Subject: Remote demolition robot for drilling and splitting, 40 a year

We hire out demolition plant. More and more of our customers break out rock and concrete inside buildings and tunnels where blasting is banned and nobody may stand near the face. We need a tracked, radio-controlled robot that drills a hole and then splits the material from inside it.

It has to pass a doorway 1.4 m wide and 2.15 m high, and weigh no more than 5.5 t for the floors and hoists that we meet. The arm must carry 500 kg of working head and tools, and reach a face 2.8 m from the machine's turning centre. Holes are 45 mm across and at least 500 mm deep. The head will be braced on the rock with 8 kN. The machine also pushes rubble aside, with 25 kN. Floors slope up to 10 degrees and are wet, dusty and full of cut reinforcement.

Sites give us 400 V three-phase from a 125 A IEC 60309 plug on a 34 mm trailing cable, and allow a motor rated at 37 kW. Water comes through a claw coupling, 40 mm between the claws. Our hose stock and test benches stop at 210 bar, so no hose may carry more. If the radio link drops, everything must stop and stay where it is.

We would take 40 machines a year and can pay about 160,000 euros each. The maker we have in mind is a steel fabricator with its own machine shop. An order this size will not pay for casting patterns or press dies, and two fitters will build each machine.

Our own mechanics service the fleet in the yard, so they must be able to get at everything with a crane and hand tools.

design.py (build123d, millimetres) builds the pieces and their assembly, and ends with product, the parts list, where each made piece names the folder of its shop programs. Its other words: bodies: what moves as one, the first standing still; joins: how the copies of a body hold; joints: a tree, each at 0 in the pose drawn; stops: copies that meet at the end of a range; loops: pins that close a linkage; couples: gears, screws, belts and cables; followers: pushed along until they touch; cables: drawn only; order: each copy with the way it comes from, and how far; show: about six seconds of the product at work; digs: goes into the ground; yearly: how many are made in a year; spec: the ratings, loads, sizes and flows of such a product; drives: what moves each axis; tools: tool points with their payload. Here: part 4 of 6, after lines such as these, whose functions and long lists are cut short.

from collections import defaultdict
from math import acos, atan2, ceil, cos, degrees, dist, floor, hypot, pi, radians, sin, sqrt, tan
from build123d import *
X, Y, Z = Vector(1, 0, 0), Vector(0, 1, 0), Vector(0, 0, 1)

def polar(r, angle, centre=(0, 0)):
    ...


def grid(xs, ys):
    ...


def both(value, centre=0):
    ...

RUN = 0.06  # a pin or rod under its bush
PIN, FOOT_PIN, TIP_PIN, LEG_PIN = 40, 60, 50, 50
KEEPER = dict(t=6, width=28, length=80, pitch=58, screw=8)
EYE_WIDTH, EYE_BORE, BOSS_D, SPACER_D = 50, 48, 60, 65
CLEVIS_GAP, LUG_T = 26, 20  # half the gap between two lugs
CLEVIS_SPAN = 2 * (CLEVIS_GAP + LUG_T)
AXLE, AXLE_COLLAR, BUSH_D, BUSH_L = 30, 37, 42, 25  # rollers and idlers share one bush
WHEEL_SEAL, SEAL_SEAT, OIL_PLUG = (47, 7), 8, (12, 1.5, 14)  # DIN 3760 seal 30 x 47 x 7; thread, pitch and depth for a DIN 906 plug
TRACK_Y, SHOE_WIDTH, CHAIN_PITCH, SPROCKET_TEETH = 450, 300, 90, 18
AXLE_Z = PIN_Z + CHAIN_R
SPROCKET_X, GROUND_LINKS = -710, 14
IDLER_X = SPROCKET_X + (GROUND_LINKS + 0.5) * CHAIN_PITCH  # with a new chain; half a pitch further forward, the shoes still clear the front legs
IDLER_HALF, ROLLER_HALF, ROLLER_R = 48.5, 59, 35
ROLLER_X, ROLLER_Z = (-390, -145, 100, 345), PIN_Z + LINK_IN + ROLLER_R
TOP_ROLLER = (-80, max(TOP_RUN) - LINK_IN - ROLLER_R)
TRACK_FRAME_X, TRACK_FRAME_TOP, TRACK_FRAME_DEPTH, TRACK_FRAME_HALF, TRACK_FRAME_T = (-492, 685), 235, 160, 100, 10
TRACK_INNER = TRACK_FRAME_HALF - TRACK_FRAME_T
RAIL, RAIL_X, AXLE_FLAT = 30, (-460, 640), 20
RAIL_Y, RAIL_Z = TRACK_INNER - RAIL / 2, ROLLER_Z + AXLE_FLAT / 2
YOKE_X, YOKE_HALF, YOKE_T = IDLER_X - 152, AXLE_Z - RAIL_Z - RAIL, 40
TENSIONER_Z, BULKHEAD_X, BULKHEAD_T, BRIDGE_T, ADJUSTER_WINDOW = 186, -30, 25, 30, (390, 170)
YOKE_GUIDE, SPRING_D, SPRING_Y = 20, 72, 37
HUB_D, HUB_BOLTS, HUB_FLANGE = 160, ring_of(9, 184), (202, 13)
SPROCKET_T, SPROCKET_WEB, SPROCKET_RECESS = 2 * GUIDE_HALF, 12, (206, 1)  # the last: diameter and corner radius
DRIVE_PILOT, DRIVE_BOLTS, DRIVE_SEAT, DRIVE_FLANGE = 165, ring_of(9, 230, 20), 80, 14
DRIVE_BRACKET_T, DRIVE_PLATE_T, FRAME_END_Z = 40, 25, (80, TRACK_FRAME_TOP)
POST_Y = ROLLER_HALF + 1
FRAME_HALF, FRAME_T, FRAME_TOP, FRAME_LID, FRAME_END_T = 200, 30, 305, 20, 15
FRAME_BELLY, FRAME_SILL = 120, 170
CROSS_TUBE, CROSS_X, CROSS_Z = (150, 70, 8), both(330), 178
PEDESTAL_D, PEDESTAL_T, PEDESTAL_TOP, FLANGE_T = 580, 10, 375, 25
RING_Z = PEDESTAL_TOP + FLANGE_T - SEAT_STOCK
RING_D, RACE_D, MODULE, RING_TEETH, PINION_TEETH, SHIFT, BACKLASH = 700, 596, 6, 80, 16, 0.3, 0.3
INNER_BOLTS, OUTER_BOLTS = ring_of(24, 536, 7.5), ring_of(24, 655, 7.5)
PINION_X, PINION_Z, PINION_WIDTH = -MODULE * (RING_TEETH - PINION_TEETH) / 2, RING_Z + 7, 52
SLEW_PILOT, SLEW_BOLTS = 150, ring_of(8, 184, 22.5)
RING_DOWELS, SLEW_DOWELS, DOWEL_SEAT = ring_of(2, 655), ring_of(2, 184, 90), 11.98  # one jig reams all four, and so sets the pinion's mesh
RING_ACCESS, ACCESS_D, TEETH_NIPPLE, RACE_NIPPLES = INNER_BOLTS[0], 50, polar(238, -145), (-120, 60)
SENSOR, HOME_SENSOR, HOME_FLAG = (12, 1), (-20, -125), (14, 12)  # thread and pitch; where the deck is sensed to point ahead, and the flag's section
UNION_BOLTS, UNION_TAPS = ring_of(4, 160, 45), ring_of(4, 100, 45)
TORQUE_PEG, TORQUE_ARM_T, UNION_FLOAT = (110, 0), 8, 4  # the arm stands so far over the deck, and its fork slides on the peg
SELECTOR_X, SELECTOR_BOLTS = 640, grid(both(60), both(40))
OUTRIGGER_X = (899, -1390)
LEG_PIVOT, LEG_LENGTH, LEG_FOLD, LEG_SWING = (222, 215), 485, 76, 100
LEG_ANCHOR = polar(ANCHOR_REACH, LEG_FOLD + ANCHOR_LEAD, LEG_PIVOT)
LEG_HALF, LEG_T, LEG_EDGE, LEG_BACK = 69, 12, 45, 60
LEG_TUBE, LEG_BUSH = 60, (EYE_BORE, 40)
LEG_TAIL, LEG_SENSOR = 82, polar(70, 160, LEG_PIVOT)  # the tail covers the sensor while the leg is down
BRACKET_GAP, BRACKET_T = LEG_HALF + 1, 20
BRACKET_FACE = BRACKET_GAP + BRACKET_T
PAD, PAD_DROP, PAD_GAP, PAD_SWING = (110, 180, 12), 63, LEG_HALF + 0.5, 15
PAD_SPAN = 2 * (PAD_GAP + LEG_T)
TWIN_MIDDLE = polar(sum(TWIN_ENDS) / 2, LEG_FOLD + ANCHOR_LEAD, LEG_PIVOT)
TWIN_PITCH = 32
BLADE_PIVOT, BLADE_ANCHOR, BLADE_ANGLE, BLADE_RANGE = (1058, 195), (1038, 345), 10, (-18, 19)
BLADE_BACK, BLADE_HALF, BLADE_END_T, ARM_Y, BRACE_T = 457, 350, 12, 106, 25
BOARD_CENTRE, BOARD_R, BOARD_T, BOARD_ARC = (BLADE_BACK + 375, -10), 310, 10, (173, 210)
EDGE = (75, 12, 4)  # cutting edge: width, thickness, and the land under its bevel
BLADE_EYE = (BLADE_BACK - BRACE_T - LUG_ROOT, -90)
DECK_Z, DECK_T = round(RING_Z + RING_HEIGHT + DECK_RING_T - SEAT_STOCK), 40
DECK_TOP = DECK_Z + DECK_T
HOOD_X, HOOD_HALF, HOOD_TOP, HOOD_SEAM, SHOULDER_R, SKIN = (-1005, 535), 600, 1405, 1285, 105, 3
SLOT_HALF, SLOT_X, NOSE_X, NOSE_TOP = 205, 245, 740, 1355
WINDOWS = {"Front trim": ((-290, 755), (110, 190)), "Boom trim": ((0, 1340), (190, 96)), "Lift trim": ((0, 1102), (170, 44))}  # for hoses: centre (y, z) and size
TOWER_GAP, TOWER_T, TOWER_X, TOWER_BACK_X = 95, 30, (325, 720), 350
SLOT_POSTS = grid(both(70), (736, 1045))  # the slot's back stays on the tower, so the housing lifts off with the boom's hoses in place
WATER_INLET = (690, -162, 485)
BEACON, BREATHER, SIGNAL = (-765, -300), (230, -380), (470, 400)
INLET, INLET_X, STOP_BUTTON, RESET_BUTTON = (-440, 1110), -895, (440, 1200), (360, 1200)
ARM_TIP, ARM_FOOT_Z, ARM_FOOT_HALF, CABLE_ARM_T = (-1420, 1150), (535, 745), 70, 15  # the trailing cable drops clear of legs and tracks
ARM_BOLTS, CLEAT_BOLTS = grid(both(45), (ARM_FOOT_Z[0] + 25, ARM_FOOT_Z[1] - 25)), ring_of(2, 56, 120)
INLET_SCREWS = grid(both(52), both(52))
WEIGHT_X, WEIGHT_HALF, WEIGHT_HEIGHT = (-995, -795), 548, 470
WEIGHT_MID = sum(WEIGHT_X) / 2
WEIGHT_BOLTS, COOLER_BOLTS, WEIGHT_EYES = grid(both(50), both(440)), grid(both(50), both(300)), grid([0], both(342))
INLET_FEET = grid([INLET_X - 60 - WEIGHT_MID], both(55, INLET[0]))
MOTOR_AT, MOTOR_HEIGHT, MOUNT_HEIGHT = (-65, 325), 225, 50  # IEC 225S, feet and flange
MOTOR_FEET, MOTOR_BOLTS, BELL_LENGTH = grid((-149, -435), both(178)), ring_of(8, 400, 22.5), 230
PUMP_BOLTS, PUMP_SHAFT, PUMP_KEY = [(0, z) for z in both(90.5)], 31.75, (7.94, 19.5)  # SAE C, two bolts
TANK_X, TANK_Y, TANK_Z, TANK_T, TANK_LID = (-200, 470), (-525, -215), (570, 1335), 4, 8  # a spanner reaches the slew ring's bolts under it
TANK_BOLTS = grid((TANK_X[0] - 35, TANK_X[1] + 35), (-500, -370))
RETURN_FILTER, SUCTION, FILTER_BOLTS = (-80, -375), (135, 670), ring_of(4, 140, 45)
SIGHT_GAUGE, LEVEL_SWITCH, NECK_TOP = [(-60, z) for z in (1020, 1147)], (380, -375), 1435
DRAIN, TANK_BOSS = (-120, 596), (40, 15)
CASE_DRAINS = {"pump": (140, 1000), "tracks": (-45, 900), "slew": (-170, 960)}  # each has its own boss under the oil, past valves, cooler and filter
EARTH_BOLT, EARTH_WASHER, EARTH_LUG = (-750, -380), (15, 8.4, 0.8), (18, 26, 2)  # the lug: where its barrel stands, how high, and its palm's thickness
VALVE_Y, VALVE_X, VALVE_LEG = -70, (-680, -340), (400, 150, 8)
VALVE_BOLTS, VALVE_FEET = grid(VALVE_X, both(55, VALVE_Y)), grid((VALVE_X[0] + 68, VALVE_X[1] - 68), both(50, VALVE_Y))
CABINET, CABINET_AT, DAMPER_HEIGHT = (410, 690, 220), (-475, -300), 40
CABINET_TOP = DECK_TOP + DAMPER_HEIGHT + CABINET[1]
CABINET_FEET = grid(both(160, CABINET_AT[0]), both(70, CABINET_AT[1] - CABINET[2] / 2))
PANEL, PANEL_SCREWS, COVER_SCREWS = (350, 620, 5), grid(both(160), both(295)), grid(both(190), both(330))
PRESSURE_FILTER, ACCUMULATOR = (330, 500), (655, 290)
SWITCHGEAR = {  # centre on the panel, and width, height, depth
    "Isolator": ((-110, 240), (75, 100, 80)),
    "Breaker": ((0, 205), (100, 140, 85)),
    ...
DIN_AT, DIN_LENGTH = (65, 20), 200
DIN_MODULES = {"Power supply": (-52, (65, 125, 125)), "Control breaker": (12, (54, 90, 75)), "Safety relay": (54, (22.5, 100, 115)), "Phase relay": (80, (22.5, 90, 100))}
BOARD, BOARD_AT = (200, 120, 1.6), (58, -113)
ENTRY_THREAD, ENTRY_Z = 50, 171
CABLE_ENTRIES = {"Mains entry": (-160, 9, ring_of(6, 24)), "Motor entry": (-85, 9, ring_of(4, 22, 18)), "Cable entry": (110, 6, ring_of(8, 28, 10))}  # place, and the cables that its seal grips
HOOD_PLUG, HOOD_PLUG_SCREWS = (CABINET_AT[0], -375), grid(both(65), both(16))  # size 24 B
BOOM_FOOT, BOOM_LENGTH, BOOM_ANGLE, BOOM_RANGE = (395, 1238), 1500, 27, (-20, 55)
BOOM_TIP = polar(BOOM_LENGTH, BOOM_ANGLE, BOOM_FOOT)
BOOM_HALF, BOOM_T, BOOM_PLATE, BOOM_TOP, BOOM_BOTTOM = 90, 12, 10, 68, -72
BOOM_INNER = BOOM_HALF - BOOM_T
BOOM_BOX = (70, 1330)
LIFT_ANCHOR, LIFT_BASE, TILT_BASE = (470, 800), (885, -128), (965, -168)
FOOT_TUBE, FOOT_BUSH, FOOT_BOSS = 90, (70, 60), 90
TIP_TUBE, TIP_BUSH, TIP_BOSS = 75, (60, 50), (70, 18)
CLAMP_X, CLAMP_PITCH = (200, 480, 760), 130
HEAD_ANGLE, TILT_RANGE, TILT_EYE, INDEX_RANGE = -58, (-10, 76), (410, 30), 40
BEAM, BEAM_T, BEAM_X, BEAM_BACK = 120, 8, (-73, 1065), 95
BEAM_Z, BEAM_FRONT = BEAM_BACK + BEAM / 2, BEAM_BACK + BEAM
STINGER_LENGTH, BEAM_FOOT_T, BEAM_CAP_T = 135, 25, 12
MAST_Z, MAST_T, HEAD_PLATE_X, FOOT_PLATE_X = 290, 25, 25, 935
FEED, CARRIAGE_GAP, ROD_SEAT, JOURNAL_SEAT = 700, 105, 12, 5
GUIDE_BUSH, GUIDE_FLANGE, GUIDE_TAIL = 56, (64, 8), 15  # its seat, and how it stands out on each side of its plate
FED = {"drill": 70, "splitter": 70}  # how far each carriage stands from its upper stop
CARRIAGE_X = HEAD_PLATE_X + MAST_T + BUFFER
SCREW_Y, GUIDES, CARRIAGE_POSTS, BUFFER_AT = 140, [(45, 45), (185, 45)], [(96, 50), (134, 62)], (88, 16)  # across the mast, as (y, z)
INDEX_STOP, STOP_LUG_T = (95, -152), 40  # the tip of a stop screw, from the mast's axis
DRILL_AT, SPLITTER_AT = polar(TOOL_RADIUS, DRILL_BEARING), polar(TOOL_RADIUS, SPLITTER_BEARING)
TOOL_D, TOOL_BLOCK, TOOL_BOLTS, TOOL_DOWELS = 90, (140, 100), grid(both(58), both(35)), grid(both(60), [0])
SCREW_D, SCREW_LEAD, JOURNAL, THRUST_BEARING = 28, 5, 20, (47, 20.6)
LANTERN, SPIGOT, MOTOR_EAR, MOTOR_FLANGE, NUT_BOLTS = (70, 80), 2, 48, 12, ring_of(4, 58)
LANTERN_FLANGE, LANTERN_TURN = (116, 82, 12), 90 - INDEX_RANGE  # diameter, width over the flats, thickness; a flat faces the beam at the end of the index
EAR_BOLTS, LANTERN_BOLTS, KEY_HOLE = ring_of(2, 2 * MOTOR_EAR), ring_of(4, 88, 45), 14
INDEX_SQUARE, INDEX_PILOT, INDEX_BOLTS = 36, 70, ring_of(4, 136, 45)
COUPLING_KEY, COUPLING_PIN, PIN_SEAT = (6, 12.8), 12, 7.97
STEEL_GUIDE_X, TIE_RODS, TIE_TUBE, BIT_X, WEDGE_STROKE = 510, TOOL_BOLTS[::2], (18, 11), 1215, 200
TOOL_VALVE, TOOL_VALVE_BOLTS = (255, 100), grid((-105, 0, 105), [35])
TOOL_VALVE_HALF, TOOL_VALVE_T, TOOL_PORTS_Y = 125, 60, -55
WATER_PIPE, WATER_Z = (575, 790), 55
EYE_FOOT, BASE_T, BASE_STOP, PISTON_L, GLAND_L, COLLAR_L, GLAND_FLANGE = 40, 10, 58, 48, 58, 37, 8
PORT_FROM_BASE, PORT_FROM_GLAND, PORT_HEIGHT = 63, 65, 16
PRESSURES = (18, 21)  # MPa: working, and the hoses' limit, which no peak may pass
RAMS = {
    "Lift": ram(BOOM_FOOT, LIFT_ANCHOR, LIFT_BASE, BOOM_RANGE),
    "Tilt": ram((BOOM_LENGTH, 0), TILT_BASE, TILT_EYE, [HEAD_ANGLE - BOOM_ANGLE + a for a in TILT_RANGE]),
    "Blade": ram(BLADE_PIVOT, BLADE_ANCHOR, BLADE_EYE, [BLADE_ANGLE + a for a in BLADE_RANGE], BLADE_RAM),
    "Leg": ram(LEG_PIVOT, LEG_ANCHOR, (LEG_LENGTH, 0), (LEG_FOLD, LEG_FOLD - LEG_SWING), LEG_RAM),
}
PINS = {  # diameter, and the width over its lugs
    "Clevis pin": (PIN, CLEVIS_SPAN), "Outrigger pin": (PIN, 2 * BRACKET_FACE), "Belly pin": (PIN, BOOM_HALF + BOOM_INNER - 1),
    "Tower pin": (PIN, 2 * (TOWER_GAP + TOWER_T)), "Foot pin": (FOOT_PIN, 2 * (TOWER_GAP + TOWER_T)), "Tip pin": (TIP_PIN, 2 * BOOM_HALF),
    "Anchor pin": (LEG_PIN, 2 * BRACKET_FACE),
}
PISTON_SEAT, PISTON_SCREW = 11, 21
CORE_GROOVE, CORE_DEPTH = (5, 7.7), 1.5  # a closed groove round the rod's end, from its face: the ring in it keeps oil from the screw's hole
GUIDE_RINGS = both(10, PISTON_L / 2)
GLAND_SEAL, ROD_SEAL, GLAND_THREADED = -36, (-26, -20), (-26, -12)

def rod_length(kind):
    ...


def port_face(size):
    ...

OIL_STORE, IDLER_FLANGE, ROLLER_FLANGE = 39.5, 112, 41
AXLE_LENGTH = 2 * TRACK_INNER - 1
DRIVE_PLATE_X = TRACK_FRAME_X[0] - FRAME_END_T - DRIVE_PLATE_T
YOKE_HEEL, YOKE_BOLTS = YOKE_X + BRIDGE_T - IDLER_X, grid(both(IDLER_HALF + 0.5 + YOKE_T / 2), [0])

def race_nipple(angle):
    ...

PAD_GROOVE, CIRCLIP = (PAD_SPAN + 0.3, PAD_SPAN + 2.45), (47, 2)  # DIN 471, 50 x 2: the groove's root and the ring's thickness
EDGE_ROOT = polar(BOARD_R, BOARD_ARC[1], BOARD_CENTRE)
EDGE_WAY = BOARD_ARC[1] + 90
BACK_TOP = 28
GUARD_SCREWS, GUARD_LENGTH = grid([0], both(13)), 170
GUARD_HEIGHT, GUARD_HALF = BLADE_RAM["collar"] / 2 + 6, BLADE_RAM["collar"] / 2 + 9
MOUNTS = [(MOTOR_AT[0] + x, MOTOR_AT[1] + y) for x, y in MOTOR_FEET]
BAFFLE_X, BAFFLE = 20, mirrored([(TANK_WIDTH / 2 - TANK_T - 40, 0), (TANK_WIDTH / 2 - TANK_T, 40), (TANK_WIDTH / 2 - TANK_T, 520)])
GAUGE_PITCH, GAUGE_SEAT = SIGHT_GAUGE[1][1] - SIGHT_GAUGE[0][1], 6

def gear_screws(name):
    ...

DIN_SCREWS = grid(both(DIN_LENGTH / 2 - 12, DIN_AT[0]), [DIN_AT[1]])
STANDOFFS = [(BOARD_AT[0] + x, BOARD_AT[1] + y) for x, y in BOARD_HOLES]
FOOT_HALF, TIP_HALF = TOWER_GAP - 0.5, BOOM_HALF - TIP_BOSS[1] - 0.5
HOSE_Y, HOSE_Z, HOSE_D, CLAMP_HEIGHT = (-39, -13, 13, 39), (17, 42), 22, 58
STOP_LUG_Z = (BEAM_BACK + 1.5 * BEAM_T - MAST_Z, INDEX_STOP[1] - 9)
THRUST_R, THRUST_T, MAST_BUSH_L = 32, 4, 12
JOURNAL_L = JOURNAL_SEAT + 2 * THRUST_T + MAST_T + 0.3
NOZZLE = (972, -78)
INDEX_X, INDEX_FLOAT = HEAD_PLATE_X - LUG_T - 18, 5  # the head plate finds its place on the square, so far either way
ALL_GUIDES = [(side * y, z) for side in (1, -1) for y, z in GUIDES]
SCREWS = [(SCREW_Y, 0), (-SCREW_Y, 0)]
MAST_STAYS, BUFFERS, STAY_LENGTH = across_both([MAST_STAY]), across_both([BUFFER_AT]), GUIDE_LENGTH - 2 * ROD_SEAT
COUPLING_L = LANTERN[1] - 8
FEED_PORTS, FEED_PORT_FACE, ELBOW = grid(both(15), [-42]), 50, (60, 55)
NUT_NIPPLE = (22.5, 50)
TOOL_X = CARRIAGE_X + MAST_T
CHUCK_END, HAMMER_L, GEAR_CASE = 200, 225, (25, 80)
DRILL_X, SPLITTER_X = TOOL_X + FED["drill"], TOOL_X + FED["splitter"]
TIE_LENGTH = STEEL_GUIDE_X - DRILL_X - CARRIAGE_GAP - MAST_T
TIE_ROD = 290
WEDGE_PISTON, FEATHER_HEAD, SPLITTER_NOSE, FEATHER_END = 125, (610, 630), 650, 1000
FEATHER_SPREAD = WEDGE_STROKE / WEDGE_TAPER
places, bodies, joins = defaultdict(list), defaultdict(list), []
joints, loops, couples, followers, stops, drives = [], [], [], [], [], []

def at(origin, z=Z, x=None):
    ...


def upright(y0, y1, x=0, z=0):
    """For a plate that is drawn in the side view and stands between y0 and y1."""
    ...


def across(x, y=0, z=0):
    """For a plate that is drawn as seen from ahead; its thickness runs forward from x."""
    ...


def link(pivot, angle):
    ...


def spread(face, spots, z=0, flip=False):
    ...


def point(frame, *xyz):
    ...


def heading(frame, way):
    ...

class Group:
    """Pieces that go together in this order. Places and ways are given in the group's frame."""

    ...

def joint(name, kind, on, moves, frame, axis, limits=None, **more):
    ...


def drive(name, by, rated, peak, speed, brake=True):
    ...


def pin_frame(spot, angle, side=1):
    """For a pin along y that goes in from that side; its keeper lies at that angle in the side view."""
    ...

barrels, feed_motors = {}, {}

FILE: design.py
def cylinder(name, kind, base, eye, pin_axis, base_body, eye_body, speed):
    """A cylinder between two pins; its ports face pin_axis x its own axis. Its stroke drives the link, and ends the link's swing."""
    base, eye, sizes = Vector(base), Vector(eye), RAMS[kind]
    along, length, gland_z = (eye - base).normalized(), (eye - base).length, sizes["gland"]
    frame, barrel_body, rod_body = at(base, along, Vector(pin_axis).cross(along)), name + " barrel", name + " rod"
    up = lambda z: Pos(0, 0, z)
    sized = lambda piece: (sizes["word"] + piece).capitalize()
    eye_piece, eye_bush = (piece.capitalize() if sizes["pin"] == PIN else sized(piece) for piece in ("cylinder eye", "eye bush"))

    barrel = Group(barrel_body + " weldment", barrel_body, frame)
    tube = barrel.put(kind + " barrel", up(EYE_FOOT + BASE_T))
    cap = barrel.put(sized("cylinder base"), up(EYE_FOOT), -Z, 30, weld=[tube])
    seat = at((0, -EYE_WIDTH / 2, 0), Y, Z)
    base_eye = barrel.put(eye_piece, seat, -Z, 30, weld=[cap])
    barrel.put(sized("gland collar"), up(gland_z - GLAND_FLANGE - COLLAR_L), Z, 30, weld=[tube])
    barrel.put(sized("port"), [at((0, 0, z), X, Z) for z in (PORT_FROM_BASE, gland_z - PORT_FROM_GLAND)], X, 30, weld=[tube])
    barrel.put(eye_bush, seat, Y, 80, press=[base_eye])
    barrel.nipple(seat, sizes["eye"])
    barrel.put("Holding valve", at((port_face(sizes), 0, PORT_FROM_BASE), X, Z), X, 30)

    gland = Group(name + " gland", barrel_body, frame)
    gland.put(sized("gland"), up(gland_z))
    gland.put("Rod seal", up(gland_z + ROD_SEAL[0]), in_place="opened")  # seals are folded or stretched into their grooves
    gland.put("Wiper", up(gland_z), in_place="opened")
    gland.put(sized("seal ring"), up(gland_z + GLAND_SEAL), in_place="opened")

    rod, rod_z = Group(rod_body + " set", rod_body, frame), length - EYE_FOOT - rod_length(kind)
    piston_z = rod_z + PISTON_SEAT - PISTON_L
    bar = rod.put(kind + " rod", up(rod_z))
    seat = at((0, EYE_WIDTH / 2, length), -Y, -Z)
    rod_eye = rod.put(eye_piece, seat, Z, 30, weld=[bar])
    if kind == "Blade":
        rod.put("Guard post", up(length - EYE_FOOT - LUG_T), X, 40, weld=[rod_eye])
    rod.put(eye_bush, seat, Y, 80, press=[rod_eye])
    rod.nipple(seat, sizes["eye"])
    rod.fit(gland, -Z, gland_z - rod_z + 10)
    head = Group(name + " piston", rod_body, frame)
    piston = head.put(sized("piston"), up(piston_z))
    head.put("Core ring", up(rod_z + sum(CORE_GROOVE) / 2), in_place="opened")
    rod.fit(head, -Z, 30)
    rod.screw("Cap screw M20x50", spread(up(piston_z + PISTON_SCREW), [(0, 0)], flip=True), 80)
    rod.put(sized("piston seal"), up(piston_z + PISTON_L / 2), in_place="opened")
    rod.put(sized("guide ring"), [up(piston_z + z) for z in GUIDE_RINGS], in_place="opened")

    whole = Group(name + " cylinder", barrel_body, frame)
    whole.fit(barrel)
    whole.fit(rod, Z, gland_z - piston_z + 10)
    if kind == "Blade":
        guard = at((GUARD_HEIGHT + 3, 0, length - EYE_FOOT - LUG_T / 2), -X, -Z)
        whole.put("Rod guard", guard, X, 60, rod_body)
        whole.screw("Bolt M8x16", spread(guard, GUARD_SCREWS, flip=True), body=rod_body)

    travel = [round(sizes["closed"] + out - length, 3) for out in (0, sizes["stroke"])]
    joint(name + " swivel", "hinge", base_body, barrel_body, frame, Y)
    joint(name + " stroke", "slide", barrel_body, rod_body, frame * up(gland_z), Z, travel)
    loops.append({"between": [rod_body, eye_body], "at": list(eye), "axis": list(pin_axis)})
    barrels[name] = frame, (PORT_FROM_BASE, gland_z - PORT_FROM_GLAND), port_face(sizes)
    push = [floor(mpa * pi * sizes["bore"] ** 2 / 4000) * 1000 for mpa in PRESSURES]  # it pulls less, by its rod's area
    drive(name + " stroke", [tube, piston], *push, speed)
    return whole


def track_frame(frame, side, word):
    """The welded frame of one track."""
    g = Group(word + " track frame", "frame", Pos(0, side * TRACK_Y, 0))
    channel = g.put(word.title() + " track frame", at((0, 0, TRACK_FRAME_TOP), -Z, X))
    guide_z = AXLE_Z + YOKE_HALF + 0.5
    g.put("Yoke guide", [Pos(0, y, guide_z) for y in both(TRACK_INNER - YOKE_GUIDE / 2)], -Z, 160, weld=[channel])
    g.put("Bulkhead", across(BULKHEAD_X, 0, TENSIONER_Z), -Z, 170, weld=[channel])
    g.put("Roller rail", [Pos(0, y, RAIL_Z) for y in both(RAIL_Y)], -Z, 100, weld=[channel])
    end = g.put("Frame end", across(TRACK_FRAME_X[0] - FRAME_END_T), -X, 50, weld=[channel])
    plate = g.put("Drive plate", Pos(DRIVE_PLATE_X + DRIVE_PLATE_T / 2, 0, 0) * Rot(0, 0, 90 + 90 * side) * across(-DRIVE_PLATE_T / 2), -X, 50, weld=[end])
    g.put("Motor bracket", upright(-side * DRIVE_SEAT, -side * (DRIVE_SEAT + DRIVE_BRACKET_T), SPROCKET_X, AXLE_Z), -X, 50, weld=[plate])
    g.put("Roller post", at((TOP_ROLLER[0], -side * (POST_Y + LUG_T), TOP_ROLLER[1]), side * Y, -side * X), Z, 50, weld=[channel])
    frame.fit(g, side * Y, 100)
    return channel, plate


def wheel(name, piece, frame, half, flange, axle=None):
    """Sealed, and filled with oil. An axle with a collar goes in before the second bush."""
    g = Group(name, name, frame)
    shell = g.put(piece, Location())
    for end in (-1, 1):
        g.put("Roller bush", at((0, 0, end * (half - SEAL_SEAT)), -end * Z), end * Z, 80, press=[shell])
        if axle and end < 0:
            g.put(axle, Pos(0, 0, -AXLE_LENGTH / 2), Z, 200, "frame")
    for end in (-1, 1):
        g.put("Wheel seal", at((0, 0, end * (half - SEAL_SEAT)), end * Z), end * Z, 60, press=[shell])
    g.screw("Oil plug", [at((0, flange - 1, 0), Y)], 15)
    joint(name, "hinge", "frame", name, frame, Z)  # the chain turns the rollers too
    return g, shell


def running_gear(machine, side, word):
    y, out = side * TRACK_Y, side * Y
    idler, idler_wheel = wheel(word + " idler", "Idler", at((IDLER_X, y, AXLE_Z), Y, X), IDLER_HALF, IDLER_FLANGE, "Idler axle")
    yoke = Group(word + " yoke", "frame", Pos(0, y, 0))
    yoke.fit(idler)
    for s, (middle, _) in zip((-1, 1), YOKE_BOLTS):
        yoke.put("Yoke arm", upright(*both(YOKE_T / 2, middle), IDLER_X, AXLE_Z), s * Y, 50)
        yoke.screw("Set screw M10x12", [Pos(IDLER_X, middle, AXLE_Z + (AXLE - RUN) / 2 + 12)])
    yoke.put("Yoke bridge", bridge := across(YOKE_X, 0, AXLE_Z), -X, 50)
    yoke.screw("Bolt M12x60", spread(bridge, YOKE_BOLTS, flip=True))
    yoke.put("Tensioner", across(BULKHEAD_X + BULKHEAD_T, 0, TENSIONER_Z), -X, 50)
    machine.fit(yoke, X, 720)
    machine.screw("Nut M20", [at((BULKHEAD_X, y, TENSIONER_Z), -X)])

    for k, x in enumerate(ROLLER_X, 1):
        roller, _ = wheel(f"{word} roller {k}", "Roller", at((x, y, ROLLER_Z), Y, Z), ROLLER_HALF, ROLLER_FLANGE, "Roller axle")
        machine.fit(roller, -Z, 120)
    machine.screw("Bolt M12x45", spread(Pos(0, 0, ROLLER_Z - AXLE_FLAT / 2), grid(ROLLER_X, both(RAIL_Y, y)), flip=True))
    top = at((TOP_ROLLER[0], y, TOP_ROLLER[1]), out, X)
    roller, _ = wheel(word + " top roller", "Roller", top, ROLLER_HALF, ROLLER_FLANGE)
    roller.put("Top axle", Pos(0, 0, -POST_Y - 5), Z, 150, "frame")
    machine.fit(roller, out, 200)
    machine.screw("Bolt M16x40", spread(top, [(0, 0)], -POST_Y - LUG_T, True))

    hub, body = at((SPROCKET_X, y, AXLE_Z), out, X), word + " sprocket"
    by = machine.unit([("Travel motor", hub), ("Travel hub", hub, body)], out, 350)
    machine.screw("Bolt M12x45", spread(hub, DRIVE_BOLTS, DRIVE_FLANGE - DRIVE_SEAT))
    sprocket = machine.put("Sprocket", hub * Pos(0, 0, -SPROCKET_T / 2), out, 160, body)
    machine.screw("Cap screw M10x25", spread(hub, HUB_BOLTS, SPROCKET_WEB / 2), body=body)
    chain = machine.put("Track", at((0, y, 0), -Y, X), in_place="wound")
    joint(word + " track", "hinge", "frame", body, Pos(SPROCKET_X, y, AXLE_Z), Y)
    drive(word + " track", by, 2300, 2650, 272)
    couples.append({"follows": word + " idler", "drive": word + " track", "between": [idler_wheel, sprocket], "belt": chain})


BRACKETS = {"front": Pos(OUTRIGGER_X[0], 0, 0), "rear": Pos(OUTRIGGER_X[1], 0, 0) * Rot(0, 0, 180)}
ANCHORS = [(s * LEG_ANCHOR[0], LEG_ANCHOR[1]) for s in (-1, 1)]


def outrigger_bracket(word):
    g = Group(word + " bracket", "frame", BRACKETS[word])
    inner = g.put("Bracket back", across(-BRACKET_FACE))
    g.put("Bracket boss", spread(across(-BRACKET_GAP), ANCHORS), X, 50, weld=[inner])
    webs = g.put("Bracket web", [upright(y, y + BRACKET_T) for y in (-70 - BRACKET_T, 70)], X, 50, weld=[inner])
    face = Group(word + " bracket face", "frame", BRACKETS[word])
    outer = face.put("Bracket plate", across(BRACKET_GAP))
    face.put("Bracket boss", spread(across(CLEVIS_GAP), ANCHORS), -X, 50, weld=[outer])
    g.fit(face, X, 100)
    joins.extend([outer, web, "weld"] for web in webs)
    return g, inner, outer


def undercarriage():
    g = Group("undercarriage", "frame")
    belly = g.put("Belly plate", Pos(0, 0, FRAME_BELLY + 6))
    sides = [g.put("Frame side", upright(s * FRAME_HALF, s * (FRAME_HALF - FRAME_T)), s * Y, 50, weld=[belly]) for s in (-1, 1)]
    tubes = g.put("Cross tube", [at((x, TRACK_FRAME_HALF - TRACK_Y, CROSS_Z), Y, X) for x in CROSS_X], Y, 600, weld=sides)
    top = g.put("Frame top", Pos(0, 0, FRAME_TOP), weld=sides)
    g.put("Home flag", upright(*both(HOME_FLAG[1] / 2, HOME_SENSOR[1]), HOME_SENSOR[0]), weld=[top])
    ring = g.put("Pedestal", Pos(0, 0, FRAME_TOP + FRAME_LID), weld=[top])
    g.put("Pedestal flange", Pos(0, 0, PEDESTAL_TOP), weld=[ring])
    for word, way in (("rear", -X), ("front", X)):
        bracket, inner, outer = outrigger_bracket(word)
        g.fit(bracket, way, 100)
        joins.extend([inner, other, "weld"] for other in (*sides, top))
    for s in (-1, 1):
        g.put("Cylinder lug", upright(s * CLEVIS_GAP, s * CLEVIS_SPAN / 2, *BLADE_ANCHOR) * Rot(0, 0, 180), X, 50, weld=[outer])
    for y in (-ARM_Y, ARM_Y):
        g.put("Pivot lug", [at((BLADE_PIVOT[0], y + dy, BLADE_PIVOT[1]), Y, -X) for dy in (-CLEVIS_SPAN / 2, CLEVIS_GAP)], X, 50, weld=[outer])
    for (side, word), frame_side in zip(SIDES, sides):
        channel, plate = track_frame(g, side, word)
        joins.append([plate, frame_side, "weld"])
        joins.extend([channel, tube, "weld"] for tube in tubes)
    return g


def leg_name(end, s):
    return f"{end} {'far' if (s > 0) == (end == 'front') else 'near'} leg"


LEGS, LEG_DOWN = [leg_name(end, s) + " stroke" for end, s in grid(BRACKETS, (-1, 1))], 162  # the stroke at which a pad meets the floor


def outrigger(machine, end, s):
    bracket, name = BRACKETS[end], leg_name(end, s)
    frame = bracket * at((0, s * LEG_PIVOT[0], LEG_PIVOT[1]), s * X, (0, s * cos(radians(LEG_FOLD)), sin(radians(LEG_FOLD))))
    outward, inner = Vector(heading(bracket, s * Y)), LEG_HALF - LEG_T
    ram_set = cylinder(name, "Leg", point(bracket, 0, s * LEG_ANCHOR[0], LEG_ANCHOR[1]), point(frame, LEG_LENGTH, 0, 0), heading(frame, Z), "frame", name, 60)
    machine.fit(ram_set, Z, 150)

    leg = Group(name, name, frame)
    web = leg.put("Leg web", at((0, 2 - LEG_BACK, 0), Y, X))
    plates = []
    for k in (-1, 1):
        half = Group(f"{name} side {k + 2}", name, frame)
        plates.append(half.put("Leg side", Pos(0, 0, min(k * inner, k * LEG_HALF))))
        half.put("Leg boss", at((LEG_LENGTH, 0, k * inner), -k * Z), -k * Z, 40, weld=plates[-1:])
        leg.fit(half, k * Z, 50)
        joins.append([plates[-1], web, "weld"])
    tube = leg.put("Leg tube", seat := Rot(0, 0, 180), Z, 150, weld=plates)
    leg.nipple(seat, LEG_TUBE / 2, 0)
    for k in (-1, 1):
        leg.put("Leg bush", at((0, 0, k * (LEG_HALF + 0.5)), -k * Z), k * Z, 50, press=[tube])
    machine.fit(leg, outward, 320)

    pad_frame = frame * Pos(LEG_LENGTH, 0, 0) * Rot(0, 0, 90 - LEG_FOLD)
    pad = Group(name + " pad", name + " pad", pad_frame)
    sole = pad.put("Pad sole", at((0, -PAD_DROP, 0), -Y, X))
    pad.put("Pad rim", at((0, -PAD_DROP - PAD[2], 0), -Y, X), -Y, 30, weld=[sole])
    pad.put("Pad ear", [Pos(0, 0, z) for z in (-PAD_SPAN / 2, PAD_GAP)], Y, 50, weld=[sole])
    machine.fit(pad, outward, 200)
    axis = Vector(heading(bracket, X))
    tip = at(point(frame, LEG_LENGTH, 0, 0), -axis, Z)
    pin = machine.put("Pad pin", tip * Pos(0, 0, -PAD_SPAN / 2), axis, PAD_SPAN + 25, name)
    machine.put("Circlip", tip * Pos(0, 0, PAD_GROOVE[0] + 0.05 - PAD_SPAN / 2), body=name, in_place="opened", snap=[pin])

    toward = Vector(0, s * (LEG_ANCHOR[0] - LEG_PIVOT[0]), LEG_ANCHOR[1] - LEG_PIVOT[1]).normalized()
    for piece, (y, z), way in (("Outrigger pin", LEG_PIVOT, toward), ("Anchor pin", LEG_ANCHOR, -toward)):
        machine.pin(piece, bracket * at((0, s * y, z), X, way), keeper=False)
    keeper = bracket * at((BRACKET_FACE, s * TWIN_MIDDLE[0], TWIN_MIDDLE[1]), X, toward)
    machine.put("Twin keeper", keeper, Vector(heading(keeper, -s * Y)), 60)
    machine.screw("Bolt M10x20", spread(keeper, grid(both(TWIN_PITCH / 2), [0]), KEEPER["t"]))
    machine.sensor(bracket * at((-BRACKET_GAP - 1, s * LEG_SENSOR[0], LEG_SENSOR[1]), -X), BRACKET_T - 1)
    joint(name, "hinge", "frame", name, frame, -Z)
    joint(name + " pad", "hinge", name, name + " pad", pad_frame, Z, (0, PAD_SWING), holds_by="load")
    stops.extend({"joint": pad.body, "at": angle, "between": [sole, plates[0]]} for angle in (0, PAD_SWING))


BLADE = link(BLADE_PIVOT, BLADE_ANGLE)


def blade(machine):
    ram_set = cylinder("blade", "Blade", (BLADE_ANCHOR[0], 0, BLADE_ANCHOR[1]), point(BLADE, BLADE_EYE[0], 0, BLADE_EYE[1]), -Y, "frame", "blade", 20)
    machine.fit(ram_set, X, 150)
    machine.pin("Clevis pin", pin_frame(BLADE_ANCHOR, 180))
    g, half = Group("blade", "blade", BLADE), BLADE_HALF - BLADE_END_T
    back = g.put("Blade back", at((BLADE_BACK, half, BACK_TOP), X, -Y))
    board = g.put("Mouldboard", upright(-half, half, *BOARD_CENTRE), X, 100, weld=[back])
    tip, radial = polar(EDGE[0], EDGE_WAY, EDGE_ROOT), polar(1, BOARD_ARC[1])
    edge = g.put("Cutting edge", at((tip[0], half, tip[1]), (radial[0], 0, radial[1]), -Y), X - Z, 60, weld=[board])
    for s in (-1, 1):
        g.put("Blade end", upright(s * half, s * BLADE_HALF), s * Y, 50, weld=[back, board])
    brace = g.put("Blade brace", across(BLADE_BACK - BRACE_T), -X, 50, weld=[back])
    g.put("Cylinder lug", [upright(s * CLEVIS_GAP, s * CLEVIS_SPAN / 2, *BLADE_EYE) for s in (-1, 1)], -X, 50, weld=[brace])
    arms = g.put("Blade arm", [upright(*both(EYE_WIDTH / 2, y)) for y in both(ARM_Y)], -X, 100, weld=[back, brace])
    for arm, y in zip(arms, both(ARM_Y)):
        g.put("Eye bush", upright(*both(EYE_WIDTH / 2, y)), Y * (y / ARM_Y), 60, press=[arm])
        g.nipple(upright(*both(EYE_WIDTH / 2, y)))
    machine.fit(g, X, 600)
    for s in (-1, 1):
        machine.pin("Clevis pin", Pos(0, s * ARM_Y, 0) * pin_frame(BLADE_PIVOT, 180, s))
    machine.pin("Clevis pin", BLADE * pin_frame(BLADE_EYE, 0), "blade", then=[Vector(heading(BLADE, 300 * Z))])
    joint("blade", "hinge", "frame", "blade", BLADE, -Y)


DECK = Pos(0, 0, DECK_TOP)


def slewing_deck(machine):
    machine.put("Selector valve", Pos(SELECTOR_X, 0, FRAME_TOP), -Z, 200)
    lid = Pos(0, 0, FRAME_TOP + FRAME_LID)
    machine.screw("Bolt M10x40", spread(lid * Pos(SELECTOR_X, 0, 0), SELECTOR_BOLTS))
    machine.unit([("Union stem", lid), ("Union housing", lid, "deck")])
    machine.screw("Bolt M12x30", spread(lid, UNION_BOLTS, 15))
    ring = Pos(0, 0, RING_Z)
    teeth, _ = machine.unit([("Slew ring inner", ring), ("Slew ring outer", ring, "deck")])
    machine.screw("Bolt M16x75", spread(ring, INNER_BOLTS, 52))

    g = Group("deck weldment", "deck")
    plate = g.put("Deck", Pos(0, 0, DECK_Z))
    g.put("Deck ring", at((0, 0, DECK_Z), -Z, X), -Z, 30, weld=[plate])
    sides = []
    for side, word in SIDES:
        cheek, outer = Group(word + " tower side", "deck"), side * (TOWER_GAP + TOWER_T)
        sides.append(cheek.put("Tower side", upright(side * TOWER_GAP, outer)))
        for piece, (x, z) in (("Foot boss", BOOM_FOOT), ("Tower boss", LIFT_ANCHOR)):
            cheek.put(piece, at((x, outer, z), -side * Y), side * Y, 110, weld=sides[-1:])
        g.fit(cheek, Z, 150)
        joins.append([sides[-1], plate, "weld"])
    g.put("Tower front", across(680), X, 60, weld=[*sides, plate])
    g.put("Tower back", across(TOWER_BACK_X), -X, 60, weld=sides)
    g.put("Water bracket", inlet := across(*WATER_INLET), -Y, 50, weld=sides[:1])
    g.put("Water coupling", inlet * Pos(0, 0, 10) * Rot(0, 0, 90), X, 60)
    g.screw("Panel nut", spread(inlet, [(0, 0)], flip=True), 50)
    machine.fit(g, Z, 250)
    machine.put("Slew dowel", spread(DECK, RING_DOWELS, -58), Z, 60, "deck", press=[plate])
    machine.screw("Bolt M16x70", spread(DECK, OUTER_BOLTS), body="deck")
    machine.put("Access plug", DECK * Pos(*RING_ACCESS), Z, 20, "deck", press=[plate])
    for spot in (DECK * Pos(*TEETH_NIPPLE), *(ring * Location(race_nipple(angle)) for angle in RACE_NIPPLES)):
        machine.screw("Grease nipple", [spot], 10, "deck")
    machine.sensor(Pos(*HOME_SENSOR, DECK_Z), DECK_T, "deck")
    machine.screw("Cap screw M16x30", [DECK * Pos(*TORQUE_PEG)], body="deck")
    machine.put("Torque arm", arm := DECK * Pos(0, 0, UNION_FLOAT), body="deck")
    machine.screw("Cap screw M8x25", spread(arm, UNION_TAPS, TORQUE_ARM_T), body="deck")

    seat = DECK * Pos(PINION_X, 0, 0)
    slew, foot = Group("slew drive", "slew pinion", seat), PINION_Z - DECK_TOP
    by = slew.unit([("Slew gearbox", Location(), "deck"), ("Slew shaft", Location())])
    pinion = slew.put("Pinion", Pos(0, 0, foot), -Z, 80)
    slew.put("Pinion plate", Pos(0, 0, foot - 8), -Z, 30)
    slew.screw("Bolt M12x35", spread(Pos(0, 0, foot - 8), [(0, 0)], flip=True))
    machine.put("Slew dowel", spread(seat, SLEW_DOWELS, -24), Z, 30, "deck", press=[plate])
    machine.fit(slew, Z, 200)
    machine.screw("Bolt M12x45", spread(seat, SLEW_BOLTS, 20), body="deck")
    joint("slew", "hinge", "frame", "deck", ring, Z, (-180, 180), after=dict.fromkeys(LEGS, LEG_DOWN))
    joint("slew pinion", "hinge", "deck", "slew pinion", seat, Z)
    couples.append({"follows": "slew pinion", "drive": "slew", "ratio": -RING_TEETH / PINION_TEETH, "between": [pinion, teeth]})
    drive("slew", by, 7600, 8900, 48)


MOTOR = Pos(*MOTOR_AT, DECK_TOP + MOUNT_HEIGHT + MOTOR_HEIGHT)
PUMP = MOTOR * Pos(BELL_LENGTH, 0, 0)
COOLER = Pos(WEIGHT_MID, 0, DECK_TOP + WEIGHT_HEIGHT)
VALVES = Pos(sum(VALVE_X) / 2, VALVE_Y, DECK_TOP + VALVE_LEG[0])
CABINET_FRAME = at((*CABINET_AT, DECK_TOP + DAMPER_HEIGHT + CABINET[1] / 2), -Y, X)
PANEL_FACE = CABINET_FRAME * Pos(0, 0, 18 + PANEL[2])
SOCKET, INLET_FACE = Pos(*HOOD_PLUG, CABINET_TOP), at((INLET_X, *INLET), -X, Y)
entry_frame = lambda name: Pos(CABINET_AT[0] + CABLE_ENTRIES[name][0], CABINET_AT[1] - ENTRY_Z, CABINET_TOP)


def tank():
    g = Group("tank", "deck")
    floor_, low = g.put("Tank floor", Pos(0, 0, TANK_Z[0])), TANK_Z[0] + TANK_T
    outer = g.put("Tank outer wall", at((TANK_X[0], TANK_Y[0], low), Y, Z), weld=[floor_])
    inner = g.put("Tank inner wall", at((TANK_X[1], TANK_Y[1], low), -Y, Z), Y, 350, weld=[floor_, outer])
    g.put("Tank baffle", across(BAFFLE_X, sum(TANK_Y) / 2, low), Z, 820, weld=[outer, inner])
    lid = g.put("Tank lid", Pos(0, 0, TANK_Z[1] - TANK_LID), weld=[outer, inner])
    g.put("Filler neck", Pos(*BREATHER, TANK_Z[1]), weld=[lid])
    pad = at((SUCTION[0], TANK_Y[1], SUCTION[1]), Y, Z)
    g.put("Filter pad", pad, Y, 50, weld=[inner])
    gauge = at((SIGHT_GAUGE[0][0], TANK_Y[0], SIGHT_GAUGE[0][1] + GAUGE_PITCH / 2), -Y, X)
    g.put("Gauge pad", gauge, -Y, 30, weld=[outer])
    drain = at((DRAIN[0], TANK_Y[0], DRAIN[1]), -Y)
    g.put("Tank boss", drain, -Y, 30, weld=[outer])
    g.put("Tank boss", [at((x, TANK_Y[1], z), Y) for x, z in CASE_DRAINS.values()], Y, 30, weld=[inner])
    g.screw("Drain plug", [drain * Pos(0, 0, TANK_BOSS[1])])
    for (x, _), way, wall in ((TANK_BOLTS[0], 1, inner), (TANK_BOLTS[-1], -1, outer)):
        g.put("Tank foot", at((x, (TANK_BOLTS[0][1] + TANK_BOLTS[1][1]) / 2, DECK_TOP), Z, -way * Y), -way * X, 50, weld=[wall])
    for piece, face in (("Suction filter", pad * Pos(0, 0, 15)), ("Return filter", Pos(*RETURN_FILTER, TANK_Z[1]) * Rot(0, 0, 180))):
        g.put(piece, face, Vector(heading(face, Z)), 330)
        g.screw("Cap screw M8x20", spread(face, FILTER_BOLTS, 10))
    g.put("Level switch", Pos(*LEVEL_SWITCH, TANK_Z[1]), Z, 350)
    g.put("Sight gauge", gauge * Pos(0, 0, 12), -Y, 30)
    g.screw("Hollow bolt", spread(gauge, grid([0], both(GAUGE_PITCH / 2)), 12 + GAUGE_SEAT))
    return g


def switch_panel():
    g = Group("switch panel", "deck", PANEL_FACE)
    g.put("Mounting panel", Pos(0, 0, -PANEL[2]))
    for name, (spot, _) in SWITCHGEAR.items():
        if name == "Isolator":
            switch = g.unit([(name, Pos(*spot)), ("Isolator knob", Pos(*spot), "isolator")])
            joint("isolator", "hinge", "deck", "isolator", PANEL_FACE * Pos(*spot, 70), Z, (0, 90), holds_by=switch)
        else:
            g.put(name, Pos(*spot))
        g.screw("Cap screw M5x10", spread(Location(), gear_screws(name), 4))
    rail = g.put("DIN rail", Pos(*DIN_AT))
    g.screw("Cap screw M5x8", spread(Location(), DIN_SCREWS, 1))
    for name, (x, _) in DIN_MODULES.items():
        g.put(name, Pos(DIN_AT[0] + x, DIN_AT[1]), snap=[rail])
    g.put("Standoff", spread(Location(), STANDOFFS), Z, 20)
    g.put("Controller board", Pos(*BOARD_AT, 12))
    g.screw("Cap screw M3x6", spread(Location(), STANDOFFS, 12 + BOARD[2]))
    return g


def slot_back(machine):
    wall = Group("slot back", "deck")
    wall.put("Slot back", across(SLOT_X - SKIN))
    for name in ("Boom trim", "Lift trim"):
        wall.put(name, across(SLOT_X - SKIN, *WINDOWS[name][0]), X, 15)
    wall.put("Slot post", spread(across(SLOT_X), SLOT_POSTS), X, 30)
    wall.screw("Bolt M10x20", spread(across(SLOT_X - SKIN), SLOT_POSTS, flip=True))
    machine.fit(wall, -X, 60)
    machine.screw("Bolt M10x40", spread(across(TOWER_BACK_X + LUG_T), SLOT_POSTS))


def machinery(machine):
    weight = Group("counterweight", "deck")
    weight.put("Counterweight", DECK * Pos(WEIGHT_MID, 0, 0))
    weight.screw("Eye bolt", spread(COOLER, WEIGHT_EYES))
    machine.fit(weight)
    machine.screw("Bolt M20x70", spread(Pos(WEIGHT_MID, 0, DECK_Z), WEIGHT_BOLTS, flip=True))

    g, along = Group("power unit", "deck", MOTOR), across(0)
    by = g.unit([("Motor", Location()), ("Motor shaft", along, "pump shaft")])
    g.put("Jaw coupling", along, X, 120, "pump shaft", press=by[1:])  # a keyed H7/m6 seat; its two hubs and spider are one piece
    g.put("Bell housing", Location(), X, 250)
    for y, z in MOTOR_BOLTS:
        g.screw("Bolt M16x40", spread(along, [(y, z)], -20, True), then=[Vector(0, y, z)])
    g.unit([("Pump", Pos(BELL_LENGTH, 0, 0)), ("Pump shaft", across(BELL_LENGTH), "pump shaft")], X, 100)
    g.screw("Bolt M16x45", spread(along, PUMP_BOLTS, BELL_LENGTH + 20))
    machine.put("Motor mount", spread(DECK, MOUNTS), Z, 40)
    machine.fit(g, Z, 600)
    for way, row in ((-Y, MOUNTS[::2]), (Y, MOUNTS[1::2])):
        machine.screw("Bolt M16x50", spread(DECK, row, MOUNT_HEIGHT + 28), then=[57 * way, 600 * Z])
    joint("pump shaft", "hinge", "deck", "pump shaft", MOTOR, X)
    drive("pump shaft", by, 239, 520, 1480 * 6, False)

    for (x, _), way in ((VALVE_FEET[0], 1), (VALVE_FEET[-1], -1)):
        machine.put("Valve leg", at((x, VALVE_Y, DECK_TOP), Z, way * Y))
    machine.screw("Bolt M12x30", spread(DECK, VALVE_FEET, VALVE_LEG[2]))
    machine.put("Valve bank", VALVES)
    machine.screw("Bolt M10x20", spread(Pos(0, 0, DECK_TOP + VALVE_LEG[0] - VALVE_LEG[2]), VALVE_BOLTS, flip=True))
    machine.put("Oil cooler", COOLER)
    machine.screw("Bolt M10x25", spread(COOLER, COOLER_BOLTS, 6))
    machine.earth_point(DECK * Pos(*EARTH_BOLT))
    machine.put("Pressure filter", DECK * Pos(*PRESSURE_FILTER))
    machine.put("Accumulator", DECK * Pos(*ACCUMULATOR))
    machine.fit(tank(), -Y, 450)
    machine.screw("Bolt M12x30", spread(DECK, TANK_BOLTS, 8))

    machine.put("Damper", spread(DECK, CABINET_FEET), Z, 30)
    machine.put("Cabinet", CABINET_FRAME)
    for name in CABLE_ENTRIES:
        machine.screw(name, [entry_frame(name)], 15)
        machine.screw("Entry nut", spread(entry_frame(name), [(0, 0)], -2, True), 40, then=[25 * X, -300 * Y])
    machine.unit([("Hood socket", SOCKET), ("Hood plug", SOCKET)], Z, 30)
    machine.screw("Cap screw M4x12", spread(SOCKET, HOOD_PLUG_SCREWS, 4))
    machine.screw("Cap screw M10x16", spread(DECK, CABINET_FEET, DAMPER_HEIGHT + 2), 60, then=[-300 * Y])
    machine.fit(switch_panel(), -Y, 300)
    machine.screw("Cap screw M6x12", spread(PANEL_FACE, PANEL_SCREWS))
    machine.put("Cabinet cover", CABINET_FRAME * Pos(0, 0, CABINET[2]), -Y, 50)
    machine.screw("Button screw M6x10", spread(CABINET_FRAME, COVER_SCREWS, CABINET[2] + 2))
    machine.put("Knob grommet", CABINET_FRAME * Pos(*SWITCHGEAR["Isolator"][0], CABINET[2]), -Y, 40)


def power_inlet(machine):
    """Inlet and cable arm stand on the counterweight; the arm's cleat takes the trailing cable's pull off the plug."""
    machine.put("Inlet bracket", INLET_FACE * Pos(0, 0, -8))
    machine.screw("Bolt M10x25", spread(COOLER, INLET_FEET, 8))
    machine.put("Power inlet", INLET_FACE, -X, 70)
    machine.screw("Cap screw M6x16", spread(INLET_FACE, INLET_SCREWS, -8, True))
    g, foot, tip = Group("cable arm", "deck"), across(WEIGHT_X[0] - LUG_T), upright(*both(CABLE_ARM_T / 2), *ARM_TIP)
    plate = g.put("Cable arm foot", foot)
    g.put("Cable arm", tip, -X, 50, weld=[plate])
    g.put("Cable cleat", tip * Pos(0, 0, CABLE_ARM_T) * Rot(0, 0, degrees(atan2(*CLEAT_BOLTS[0][::-1]))), -Y, 50)
    g.screw("Bolt M10x70", spread(tip, CLEAT_BOLTS, CABLE_ARM_T + 55))
    machine.fit(g, -X, 100)
    machine.screw("Bolt M16x45", spread(foot, ARM_BOLTS, flip=True))


BOOM = link(BOOM_FOOT, BOOM_ANGLE)
HEAD = link(BOOM_TIP, HEAD_ANGLE)
MAST = HEAD * across(0, 0, MAST_Z)  # z runs down the mast, y away from the boom
BLIND = Pos(0, 0, BOOM_HALF - PINS["Belly pin"][1] / 2)  # the belly's pins end inside the near plate


def boom(machine):
    g, sides = Group("boom", "boom", BOOM), []
    bottom = g.put("Boom bottom", Pos(0, 0, BOOM_BOTTOM))
    ends = g.put("Boom end", [across(x) for x in (BOOM_BOX[0] + 10, BOOM_BOX[1] - 10 - BOOM_PLATE)], weld=[bottom])
    top = g.put("Boom top", Pos(0, 0, BOOM_TOP - BOOM_PLATE), weld=ends)
    for side, word in SIDES:
        cheek, outer = Group(word + " boom side", "boom", BOOM), side * BOOM_HALF
        sides.append(cheek.put(word.title() + " boom side", upright(side * BOOM_INNER, outer)))
        cheek.put("Belly boss", [at((x, side * BOOM_INNER, z), -side * Y) for x, z in (LIFT_BASE, TILT_BASE)], -side * Y, 30, weld=sides[-1:])
        cheek.put("Tip boss", at((BOOM_LENGTH, outer, 0), -side * Y), side * Y, 40, weld=sides[-1:])
        g.fit(cheek, side * Y, 100)
        joins.extend([sides[-1], other, "weld"] for other in (bottom, top))
    tube = g.put("Foot tube", seat := at((0, 0, 0), Y, -Z), Y, 200, weld=sides)
    g.nipple(seat, FOOT_TUBE / 2, 0)
    for s in (-1, 1):
        g.put("Foot bush", at((0, s * FOOT_HALF, 0), -s * Y), s * Y, 70, press=[tube])
    g.put("Hose clamp", [Pos(x, 0, BOOM_TOP) for x in CLAMP_X], Z, 70)
    g.screw("Bolt M8x70", spread(Pos(0, 0, BOOM_TOP + CLAMP_HEIGHT), grid(CLAMP_X, both(CLAMP_PITCH / 2))))

    lift = cylinder("lift", "Lift", point(BOOM, LIFT_BASE[0], 0, LIFT_BASE[1]), (LIFT_ANCHOR[0], 0, LIFT_ANCHOR[1]), -Y, "boom", "deck", 85)
    machine.fit(lift, X + Z, 500)
    machine.pin("Tower pin", pin_frame(LIFT_ANCHOR, -90))
    machine.fit(g, Z, 400)
    machine.pin("Foot pin", pin_frame(BOOM_FOOT, -90))
    machine.pin("Belly pin", BOOM * pin_frame(LIFT_BASE, 180) * BLIND, "boom")
    joint("boom", "hinge", "deck", "boom", BOOM, -Y)

def bushed_plate(name, piece, body, z, side, way):
    """way: the side of the plate that its bushes' flanges lie on."""
    g = Group(name, body, MAST)
    plate = g.put(piece, Pos(0, 0, z))
    for y, v in GUIDES:
        seat = at((side * y, v, z + MAST_T * (way > 0)), -way * Z, way * X)
        g.put("Guide bush", seat, way * Z, 50, press=[plate])
        g.put("Wiper", [seat * Pos(0, 0, -GUIDE_FLANGE[1]) * Rot(180, 0, 0), seat * Pos(0, 0, MAST_T + GUIDE_TAIL)], in_place="opened")
        g.nipple(seat, v, MAST_T / 2)
    return g, plate


FEED_PORT_FRAMES = [at((x, FEED_PORT_FACE, z), Y, Z) for x, z in FEED_PORTS]


def feed(mast, side, tool):
    """One carriage with its screw and motor. Gives its upper and lower plate."""
    body, turning, guide = tool + " carriage", tool + " screw", (side * GUIDES[0][0], GUIDES[0][1])
    posts, axis, seat = [(side * y, v) for y, v in CARRIAGE_POSTS], Pos(side * SCREW_Y, 0, 0), TOOL_X + FED[tool]
    top, lower_z = axis * Pos(0, 0, HEAD_PLATE_X), seat + CARRIAGE_GAP
    upper, upper_plate = bushed_plate(tool + " upper plate", tool.title() + " upper plate", body, seat - MAST_T, side, -1)
    upper.put("Carriage post", spread(Pos(0, 0, seat), posts))
    upper.screw("Cap screw M10x45", spread(Pos(0, 0, seat - MAST_T), posts, flip=True))
    mast.fit(upper, Z, 900)
    screw, nut = mast.unit([("Feed screw", top, turning), ("Feed nut", axis * Pos(0, 0, seat), body)], Z, 1000)
    mast.screw("Cap screw M6x25", spread(axis, NUT_BOLTS, seat + 12), body=body)
    mast.screw("Grease nipple", [axis * at((0, -NUT_NIPPLE[0], seat + NUT_NIPPLE[1]), -Y)], 10, body)
    lower, lower_plate = bushed_plate(tool + " lower plate", tool.title() + " lower plate", body, lower_z, side, 1)
    mast.fit(lower, Z, 800)
    mast.screw("Cap screw M10x45", spread(Pos(0, 0, lower_z + MAST_T), posts), body=body)

    bearing = top * Pos(0, 0, SPIGOT)
    mast.unit([("Bearing outer", bearing), ("Bearing inner", bearing, turning)], -Z, 70)
    coupling = mast.put("Coupling", bearing * Pos(0, 0, -COUPLING_L), -Z, 50, turning)
    mast.put("Cross pin", bearing * at((0, -18, -COUPLING_PIN), Y), -Y, 50, turning, press=[coupling])
    face = top * Pos(0, 0, -LANTERN[1]) * Rot(0, 0, -side * LANTERN_TURN)
    feed_motors[tool] = MAST * face
    mast.put("Lantern", face, -Z, 100)
    mast.screw("Cap screw M8x25", spread(face, LANTERN_BOLTS, LANTERN[1] - LANTERN_FLANGE[2], True), 100)
    by = mast.unit([("Feed motor", face), ("Feed motor shaft", top * Pos(0, 0, -LANTERN[1]), turning)], -Z, 80)
    joint(tool + " feed", "slide", "mast", body, MAST * Pos(*guide, CARRIAGE_X), Z, (-FED[tool], FEED - FED[tool]))
    joint(turning, "hinge", "mast", turning, MAST * top, Z)
    couples.append({"follows": turning, "drive": tool + " feed", "ratio": -360 / SCREW_LEAD, "between": [screw, nut], "unit": True})
    drive(tool + " feed", by, 8000, 10000, 33)
    mast.screw("Cap screw M8x25", spread(face, EAR_BOLTS, -MOTOR_FLANGE, True))
    mast.screw("Hose elbow", [face * port for port in FEED_PORT_FRAMES], 15)
    return upper_plate, lower_plate


DRILL, SPLITTER = MAST * Pos(*DRILL_AT, DRILL_X), MAST * Pos(*SPLITTER_AT, SPLITTER_X)


def dowel_tool(g, seat, plates, body):
    for plate, z, way in zip(plates, (-MAST_T, CARRIAGE_GAP + MAST_T), (-1, 1)):
        g.put("Tool dowel", spread(seat, TOOL_DOWELS, z, way > 0), way * Z, 38, body, press=[plate])


def mast():
    g = Group("mast", "mast", MAST)
    g.put("Head plate", top := Pos(0, 0, HEAD_PLATE_X))
    upper_buffers = g.screw("Buffer", spread(top, BUFFERS, MAST_T))
    g.put("Guide rod", spread(top, ALL_GUIDES, MAST_T - ROD_SEAT), Z, 30)
    g.screw("Bolt M16x45", spread(top, ALL_GUIDES, flip=True))
    g.put("Mast stay", spread(top, MAST_STAYS, MAST_T), Z, 30)
    g.screw("Bolt M12x45", spread(top, MAST_STAYS, flip=True))
    plates = {"drill": feed(g, 1, "drill"), "splitter": feed(g, -1, "splitter")}
    foot, bottom = Group("mast foot", "mast", MAST), Pos(0, 0, FOOT_PLATE_X)
    plate = foot.put("Foot plate", bottom)
    foot.put("Screw bush", spread(bottom, SCREWS), Z, 40, press=[plate])
    lower_buffers = foot.screw("Buffer", spread(bottom, BUFFERS, flip=True))
    g.fit(foot, Z, 60)
    g.screw("Bolt M16x45", spread(bottom, ALL_GUIDES, MAST_T))
    g.screw("Bolt M12x45", spread(bottom, MAST_STAYS, MAST_T))
    for tool, *ends in zip(("splitter", "drill"), upper_buffers, lower_buffers):
        stops.extend({"joint": tool + " feed", "at": end - FED[tool], "between": [plate, buffer]} for end, plate, buffer in zip((0, FEED), plates[tool], ends))

    seat, under, body = Pos(*SPLITTER_AT, SPLITTER_X), CARRIAGE_GAP + MAST_T, "splitter carriage"
    feathers = [("Feather", seat * Rot(0, 0, 90 - 90 * side), word + " feather") for side, word in SIDES]
    case, wedge, *spread_by_it = g.unit([("Splitter", seat, body), ("Wedge", seat, "wedge"), *feathers], Y, 200)
    dowel_tool(g, seat, plates["splitter"], body)
    g.screw("Cap screw M10x45", spread(seat, TOOL_BOLTS, -MAST_T, True), body=body)
    g.screw("Cap screw M10x45", spread(seat, TOOL_BOLTS, under), body=body)
    joint("wedge", "slide", body, "wedge", SPLITTER * Pos(0, 0, WEDGE_PISTON), Z, (0, WEDGE_STROKE))
    drive("wedge", [case, wedge], 198000, 231000, 25)  # 45 and 52.5 MPa on its 75 mm piston
    for (_, place, name), feather in zip(feathers, spread_by_it):
        joint(name, "slide", body, name, MAST * place * Pos(18, 0, FEATHER_HEAD[1]), X, (0, FEATHER_SPREAD))
        followers.append({"joint": name, "between": [feather, wedge], "toward": -1})

    seat, body = Pos(*DRILL_AT, DRILL_X), "drill carriage"
    by = g.unit([("Drill head", seat, body), ("Drill chuck", seat, "spindle")], Y, 200)
    dowel_tool(g, seat, plates["drill"], body)
    g.screw("Cap screw M10x45", spread(seat, TOOL_BOLTS, -MAST_T, True), body=body)
    g.screw("Cap screw M10x45", spread(seat, TOOL_BOLTS[1::2], under), body=body)
    g.screw("Tie rod", spread(seat, TIE_RODS, CARRIAGE_GAP - 20 + TIE_ROD), 60, body)
    g.put("Tie tube", spread(seat, TIE_RODS, under), Z, 330, body)
    guide = Group("steel guide", body, DRILL * Pos(0, 0, under + TIE_LENGTH))
    plate = guide.put("Steel guide", Location())
    guide.put("Steel bush", Location(), Z, 40, press=[plate])
    g.fit(guide, Z, 50)
    g.screw("Nut M10", spread(seat, TIE_RODS, under + TIE_LENGTH + 12), body=body)
    g.put("Drill steel", seat * Pos(0, 0, CHUCK_END), Z, 400, "spindle")
    g.put("Drill bit", Pos(*DRILL_AT, BIT_X), Z, 80, "spindle")
    joint("spindle", "hinge", body, "spindle", DRILL * Pos(0, 0, 160), Z)
    drive("spindle", by, 200, 230, 1800, False)
    return g


STRAINER = at((NOZZLE[0] - 32, 0, NOZZLE[1]), -X)


def head(machine):
    g = Group("head", "head", HEAD)
    beam = g.put("Beam", across(BEAM_X[0], 0, BEAM_Z))
    g.put("Beam cap", across(BEAM_X[0] - BEAM_CAP_T, 0, BEAM_Z), -X, 50, weld=[beam])
    g.put("Beam foot", across(BEAM_X[1], 0, BEAM_Z), X, 50, weld=[beam])
    pair = lambda *spot: [upright(s * CLEVIS_GAP, s * CLEVIS_SPAN / 2, *spot) for s in (-1, 1)]
    lugs = g.put("Head lug", pair(), -Z, 50, weld=[beam])
    tube = g.put("Tip tube", seat := at((0, 0, 0), Y, X), Y, 160, weld=lugs)
    g.nipple(seat, TIP_TUBE / 2, 0)
    g.put("Tilt lug", pair(*TILT_EYE), -Z, 50, weld=[beam])
    g.put("Index bracket", at((INDEX_X, 0, MAST_Z), -X, -Y), Z, 50, weld=[beam])
    foot = across(FOOT_PLATE_X + MAST_T + THRUST_T, 0, MAST_Z)
    bracket = g.put("Foot bracket", foot, Z, 50, weld=[beam])
    stop_frames = [Pos(HEAD_PLATE_X + MAST_T / 2, 0, MAST_Z) * Rot(0, 0, 90 - 90 * side) for side, _ in SIDES]
    for (side, _), frame in zip(SIDES, stop_frames):
        g.put("Stop lug", frame * across(-STOP_LUG_T / 2), side * Y, 50, weld=[beam])
    stays = g.put("Pipe stay", [across(x, 0, WATER_Z) for x in (WATER_PIPE[0] + 40, WATER_PIPE[1] - 60)], -Z, 50, weld=[beam])
    g.put("Water pipe", across(WATER_PIPE[0], 0, WATER_Z), X, 250, weld=stays)
    g.put("Spray cheek", [upright(s * 30, s * 40) for s in (-1, 1)], -Z, 50, weld=[beam])
    for s in (-1, 1):
        g.put("Tip bush", at((0, s * TIP_HALF, 0), -s * Y), s * Y, 60, press=[tube])
    g.put("Mast bush", foot, -X, 40, press=[bracket])
    g.put("Mast bush", foot * Pos(0, 0, MAST_T) * Rot(180, 0, 0), X, 40, press=[bracket])
    g.put("Stinger", across(BEAM_X[1] + BEAM_FOOT_T, 0, BEAM_Z), X, 50)
    g.screw("Bolt M10x50", [at((BEAM_X[1] + BEAM_FOOT_T / 2, -62, BEAM_Z), -Y)])
    g.put("Water tee", across(WATER_PIPE[0], 0, WATER_Z), -X, 20)
    g.put("Ball valve", across(WATER_PIPE[1], 0, WATER_Z), X, 20)
    g.put("Spray bar", at((NOZZLE[0], 0, NOZZLE[1]), Y, X), X, 80)
    for s in (-1, 1):
        g.screw("Bolt M16x30", [at((NOZZLE[0], s * 40, NOZZLE[1]), s * Y)])
    g.screw("Water strainer", [STRAINER], 15)
    for (side, _), frame in zip(SIDES, stop_frames):  # set so that the splitter enters the drilled hole, then locked
        stop, tip = Group(f"index stop {side + 2}", "head", HEAD * frame), Pos(0, *INDEX_STOP)
        screw = stop.put("Bolt M16x50", tip * Pos(0, 0, -50) * Rot(180, 0, 0))
        stop.screw("Thin nut M16", [Pos(0, INDEX_STOP[0], STOP_LUG_Z[0] - 8)], 45)
        g.fit(stop, -Z, 40)
        stops.append({"joint": "index", "at": -side * INDEX_RANGE, "between": ["Head plate-1", screw]})

    g.fit(mast(), Z, 300)
    flange = across(INDEX_X, 0, MAST_Z)
    by = g.unit([("Index actuator", flange), ("Index shaft", flange, "mast")], -X, 260)
    g.screw("Cap screw M10x30", spread(flange, INDEX_BOLTS, -14, True))
    journal = across(FOOT_PLATE_X + MAST_T - JOURNAL_SEAT, 0, MAST_Z)
    g.put("Mast journal", journal, X, 50, "mast")
    g.screw("Bolt M16x65", spread(journal, [(0, 0)], JOURNAL_L + 8), body="mast")
    joint("index", "hinge", "head", "mast", MAST, Z, both(INDEX_RANGE))
    drive("index", by, 1000, 1150, 18)

    tilt = cylinder("tilt", "Tilt", point(BOOM, TILT_BASE[0], 0, TILT_BASE[1]), point(HEAD, TILT_EYE[0], 0, TILT_EYE[1]), Y, "boom", "head", 95)
    machine.fit(tilt, X, 200)
    machine.pin("Belly pin", BOOM * pin_frame(TILT_BASE, 70) * BLIND, "boom")
    machine.fit(g, Vector(heading(HEAD, Z)), 300)
    machine.pin("Tip pin", BOOM * pin_frame((BOOM_LENGTH, 0), 180), "boom")
    machine.pin("Clevis pin", HEAD * pin_frame(TILT_EYE, 90), "head")
    machine.put("Tool valve", TOOL_VALVE_FRAME, Y, 50, "head")
    machine.screw("Bolt M8x70", spread(TOOL_VALVE_FRAME, TOOL_VALVE_BOLTS, TOOL_VALVE_T), body="head")
    joint("tilt", "hinge", "boom", "head", HEAD, -Y)
